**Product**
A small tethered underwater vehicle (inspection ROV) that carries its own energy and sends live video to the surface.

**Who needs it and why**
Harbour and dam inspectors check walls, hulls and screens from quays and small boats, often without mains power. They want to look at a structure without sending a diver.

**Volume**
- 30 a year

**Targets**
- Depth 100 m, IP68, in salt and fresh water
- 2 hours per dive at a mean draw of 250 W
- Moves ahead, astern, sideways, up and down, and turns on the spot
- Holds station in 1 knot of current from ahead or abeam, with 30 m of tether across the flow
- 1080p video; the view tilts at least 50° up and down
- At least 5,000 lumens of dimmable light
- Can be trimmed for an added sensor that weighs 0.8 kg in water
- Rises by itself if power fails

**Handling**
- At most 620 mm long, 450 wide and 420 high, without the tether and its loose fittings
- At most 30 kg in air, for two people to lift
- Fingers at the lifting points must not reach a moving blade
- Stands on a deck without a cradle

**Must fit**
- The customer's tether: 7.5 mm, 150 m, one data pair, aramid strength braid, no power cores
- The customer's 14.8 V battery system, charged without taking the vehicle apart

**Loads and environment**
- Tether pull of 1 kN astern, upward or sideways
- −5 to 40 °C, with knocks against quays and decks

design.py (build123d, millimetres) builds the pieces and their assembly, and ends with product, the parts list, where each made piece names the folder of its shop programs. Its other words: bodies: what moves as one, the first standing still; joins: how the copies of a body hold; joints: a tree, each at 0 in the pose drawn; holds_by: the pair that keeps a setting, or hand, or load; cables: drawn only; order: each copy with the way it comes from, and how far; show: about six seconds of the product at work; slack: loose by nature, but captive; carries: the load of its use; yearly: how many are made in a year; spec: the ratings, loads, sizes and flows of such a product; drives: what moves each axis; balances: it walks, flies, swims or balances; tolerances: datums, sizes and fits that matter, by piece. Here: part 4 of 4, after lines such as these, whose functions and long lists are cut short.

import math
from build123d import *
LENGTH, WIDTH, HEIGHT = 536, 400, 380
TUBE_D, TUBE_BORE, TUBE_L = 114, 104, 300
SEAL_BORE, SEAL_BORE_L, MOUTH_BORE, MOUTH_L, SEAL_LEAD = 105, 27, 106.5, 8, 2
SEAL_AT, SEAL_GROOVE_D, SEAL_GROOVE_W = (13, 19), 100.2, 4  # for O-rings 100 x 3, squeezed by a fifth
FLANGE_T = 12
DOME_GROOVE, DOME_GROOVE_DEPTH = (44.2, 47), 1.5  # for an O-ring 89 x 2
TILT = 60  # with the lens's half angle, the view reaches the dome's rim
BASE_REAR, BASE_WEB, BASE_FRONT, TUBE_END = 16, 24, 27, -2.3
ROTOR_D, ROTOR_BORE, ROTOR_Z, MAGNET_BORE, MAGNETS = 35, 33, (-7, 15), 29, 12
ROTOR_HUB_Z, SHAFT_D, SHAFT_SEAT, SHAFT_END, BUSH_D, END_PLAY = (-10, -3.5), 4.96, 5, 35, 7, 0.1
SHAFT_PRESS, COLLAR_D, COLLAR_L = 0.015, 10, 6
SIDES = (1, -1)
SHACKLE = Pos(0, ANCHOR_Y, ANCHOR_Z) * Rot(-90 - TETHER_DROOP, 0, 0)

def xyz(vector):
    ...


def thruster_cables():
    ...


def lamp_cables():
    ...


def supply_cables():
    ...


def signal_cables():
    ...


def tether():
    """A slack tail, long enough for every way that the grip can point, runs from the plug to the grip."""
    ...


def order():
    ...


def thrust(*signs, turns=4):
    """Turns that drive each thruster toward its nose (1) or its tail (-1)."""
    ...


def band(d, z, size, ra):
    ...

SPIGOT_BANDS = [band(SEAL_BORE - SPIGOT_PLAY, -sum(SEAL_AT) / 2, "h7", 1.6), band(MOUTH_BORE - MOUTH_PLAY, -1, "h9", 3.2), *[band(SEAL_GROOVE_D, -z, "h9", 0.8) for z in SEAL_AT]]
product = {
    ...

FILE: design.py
    # Rails
    #   Battery, 14.8 V, 70 A (measured by the shunts R1 to R4 and U1 of the power board, and held there by the throttles): pack (protection, 80 A fuse, turned on by the power switch)
    #     -> two 100 A connectors -> 8 mm2 leads, unbroken through their penetrators -> tube lugs on power board J1, J2 (85 A)
    #   Charging, 16.8 V, 15 A: charging bulkhead -> pack; its pins are dead without a charger, and the relief valve is opened meanwhile
    #   Thrusters, 14.8 V, 24 A each at 49 N, 30 A in reversing: power board F1 to F6 (30 A slow blade fuses) -> J3 to J14 (50 A) -> insulated M3 ring lugs on 2.5 mm2 leads
    #     -> motor controllers (35 A) -> 35 A connectors -> three 1.5 mm2 cores in the water, potted in the motor base -> stators
    #   Services, 14.8 V, 6.5 A with the pack at 12 V: power board F7 (10 A), J15 -> link lead -> control board J1
    #   Lamps, 14.8 V, 1.25 A each at 12 V: control board F1 to F4 (2 A each, so a flooded lamp darkens only itself) -> J10 to J13, dimmed by Q1 and Q2 -> bulkheads -> LED modules
    #   5 V, 3 A: control board U1 -> servo; J9 -> header pins 4 and 6 -> computer, and from there modem and camera
    #   3.3 V, 0.1 A: control board U2 -> microcontroller, inertial sensor, depth sensor, leak probes
    # Signals
    #   Control board J2 to J7 -> motor controllers (pulses; they stop without them); J8 -> tilt servo; J9 -> header pins 8 and 10 of the computer (UART)
    #   J14 <- depth sensor (I2C); J15, J16 <- leak probes; J18 <- power board J16 (battery current); camera -> computer (USB jack) -> modem (Ethernet) -> tether (one pair)
    #   No brakes or encoders; the power switch cuts every rail.
    #   The loop that holds the current and the stop on a lost link are the program's work, and the program is left out
    "cables": [*thruster_cables(), *lamp_cables(), *supply_cables(), *signal_cables(), *tether()],
    # Cables are no steps of the order, and the plugs that are moulded on them go in with their sockets
    "order": order(),
    "show": [
        {"light": True, "seconds": 0.5},
        {"move": {**thrust(0, 0, 0, 0, -1, -1), "camera tilt": TILT}, "seconds": 1.5, "steady": True},
        {"move": {**thrust(1, 1, -1, -1, -1, -1), "camera tilt": 0}, "seconds": 1.5, "steady": True},
        {"move": {**thrust(2, 0, -2, 0, -1, -1), "camera tilt": -TILT}, "seconds": 1.5, "steady": True},
        {"move": {**thrust(3, 1, -3, -1, 0, 0), "camera tilt": 0}, "seconds": 1.5, "steady": True},
    ],
    "tolerances": {
        "Housing tube": {"general": "ISO 2768-mK", "features": [feature for s in SIDES for feature in (band(SEAL_BORE, s * (TUBE_L / 2 - SEAL_AT[1]), "H8", 0.8), band(MOUTH_BORE, s * (TUBE_L / 2 - 1), "H9", 3.2))]},
        **dict.fromkeys(["Connector cap", "Battery rear cap", "Battery nose cap"], {"general": "ISO 2768-fH", "features": SPIGOT_BANDS}),
        "Dome flange": {"general": "ISO 2768-fH", "features": [*SPIGOT_BANDS, {"at": [0, sum(DOME_GROOVE) / 2, FLANGE_T - DOME_GROOVE_DEPTH], "place": 0.05, "ra": 0.8}]},
        "Rotor hub": {"general": "ISO 2768-fH", "features": [{"at": [SHAFT_SEAT / 2, 0, ROTOR_Z[0]], "size": "H6"}]},
        "Rotor shaft": {"general": "ISO 2768-fH", "features": [{"at": [SHAFT_D / 2, 0, BASE_REAR], "size": "h6", "ra": 0.4}, {"at": [(SHAFT_SEAT + SHAFT_PRESS) / 2, 0, ROTOR_Z[0]], "size": "js5"}]},
    },
    "carries": [{"on": ["Tether lug-1"], "newtons": 1000, "way": [0, 1, 0]}],
    # The watts are the mean over a dive, with peaks of 1 kW; the width is taken over the plates, without screw heads
    "spec": {"size": [WIDTH, None, HEIGHT], "grams": 20000, "volts": 14.8, "watts": 250, "run_hours": 2, "ip": 68, "depth_m": 100, "use": "underwater, salt water", "celsius": [-5, 40],
             "loads": [{"on": "Tether lug-1", "newtons": 1000, "way": way, "at": xyz(SHACKLE.position)} for way in ([0, 1, 0], [0, 0, 1], [1, 0, 0])]},
}
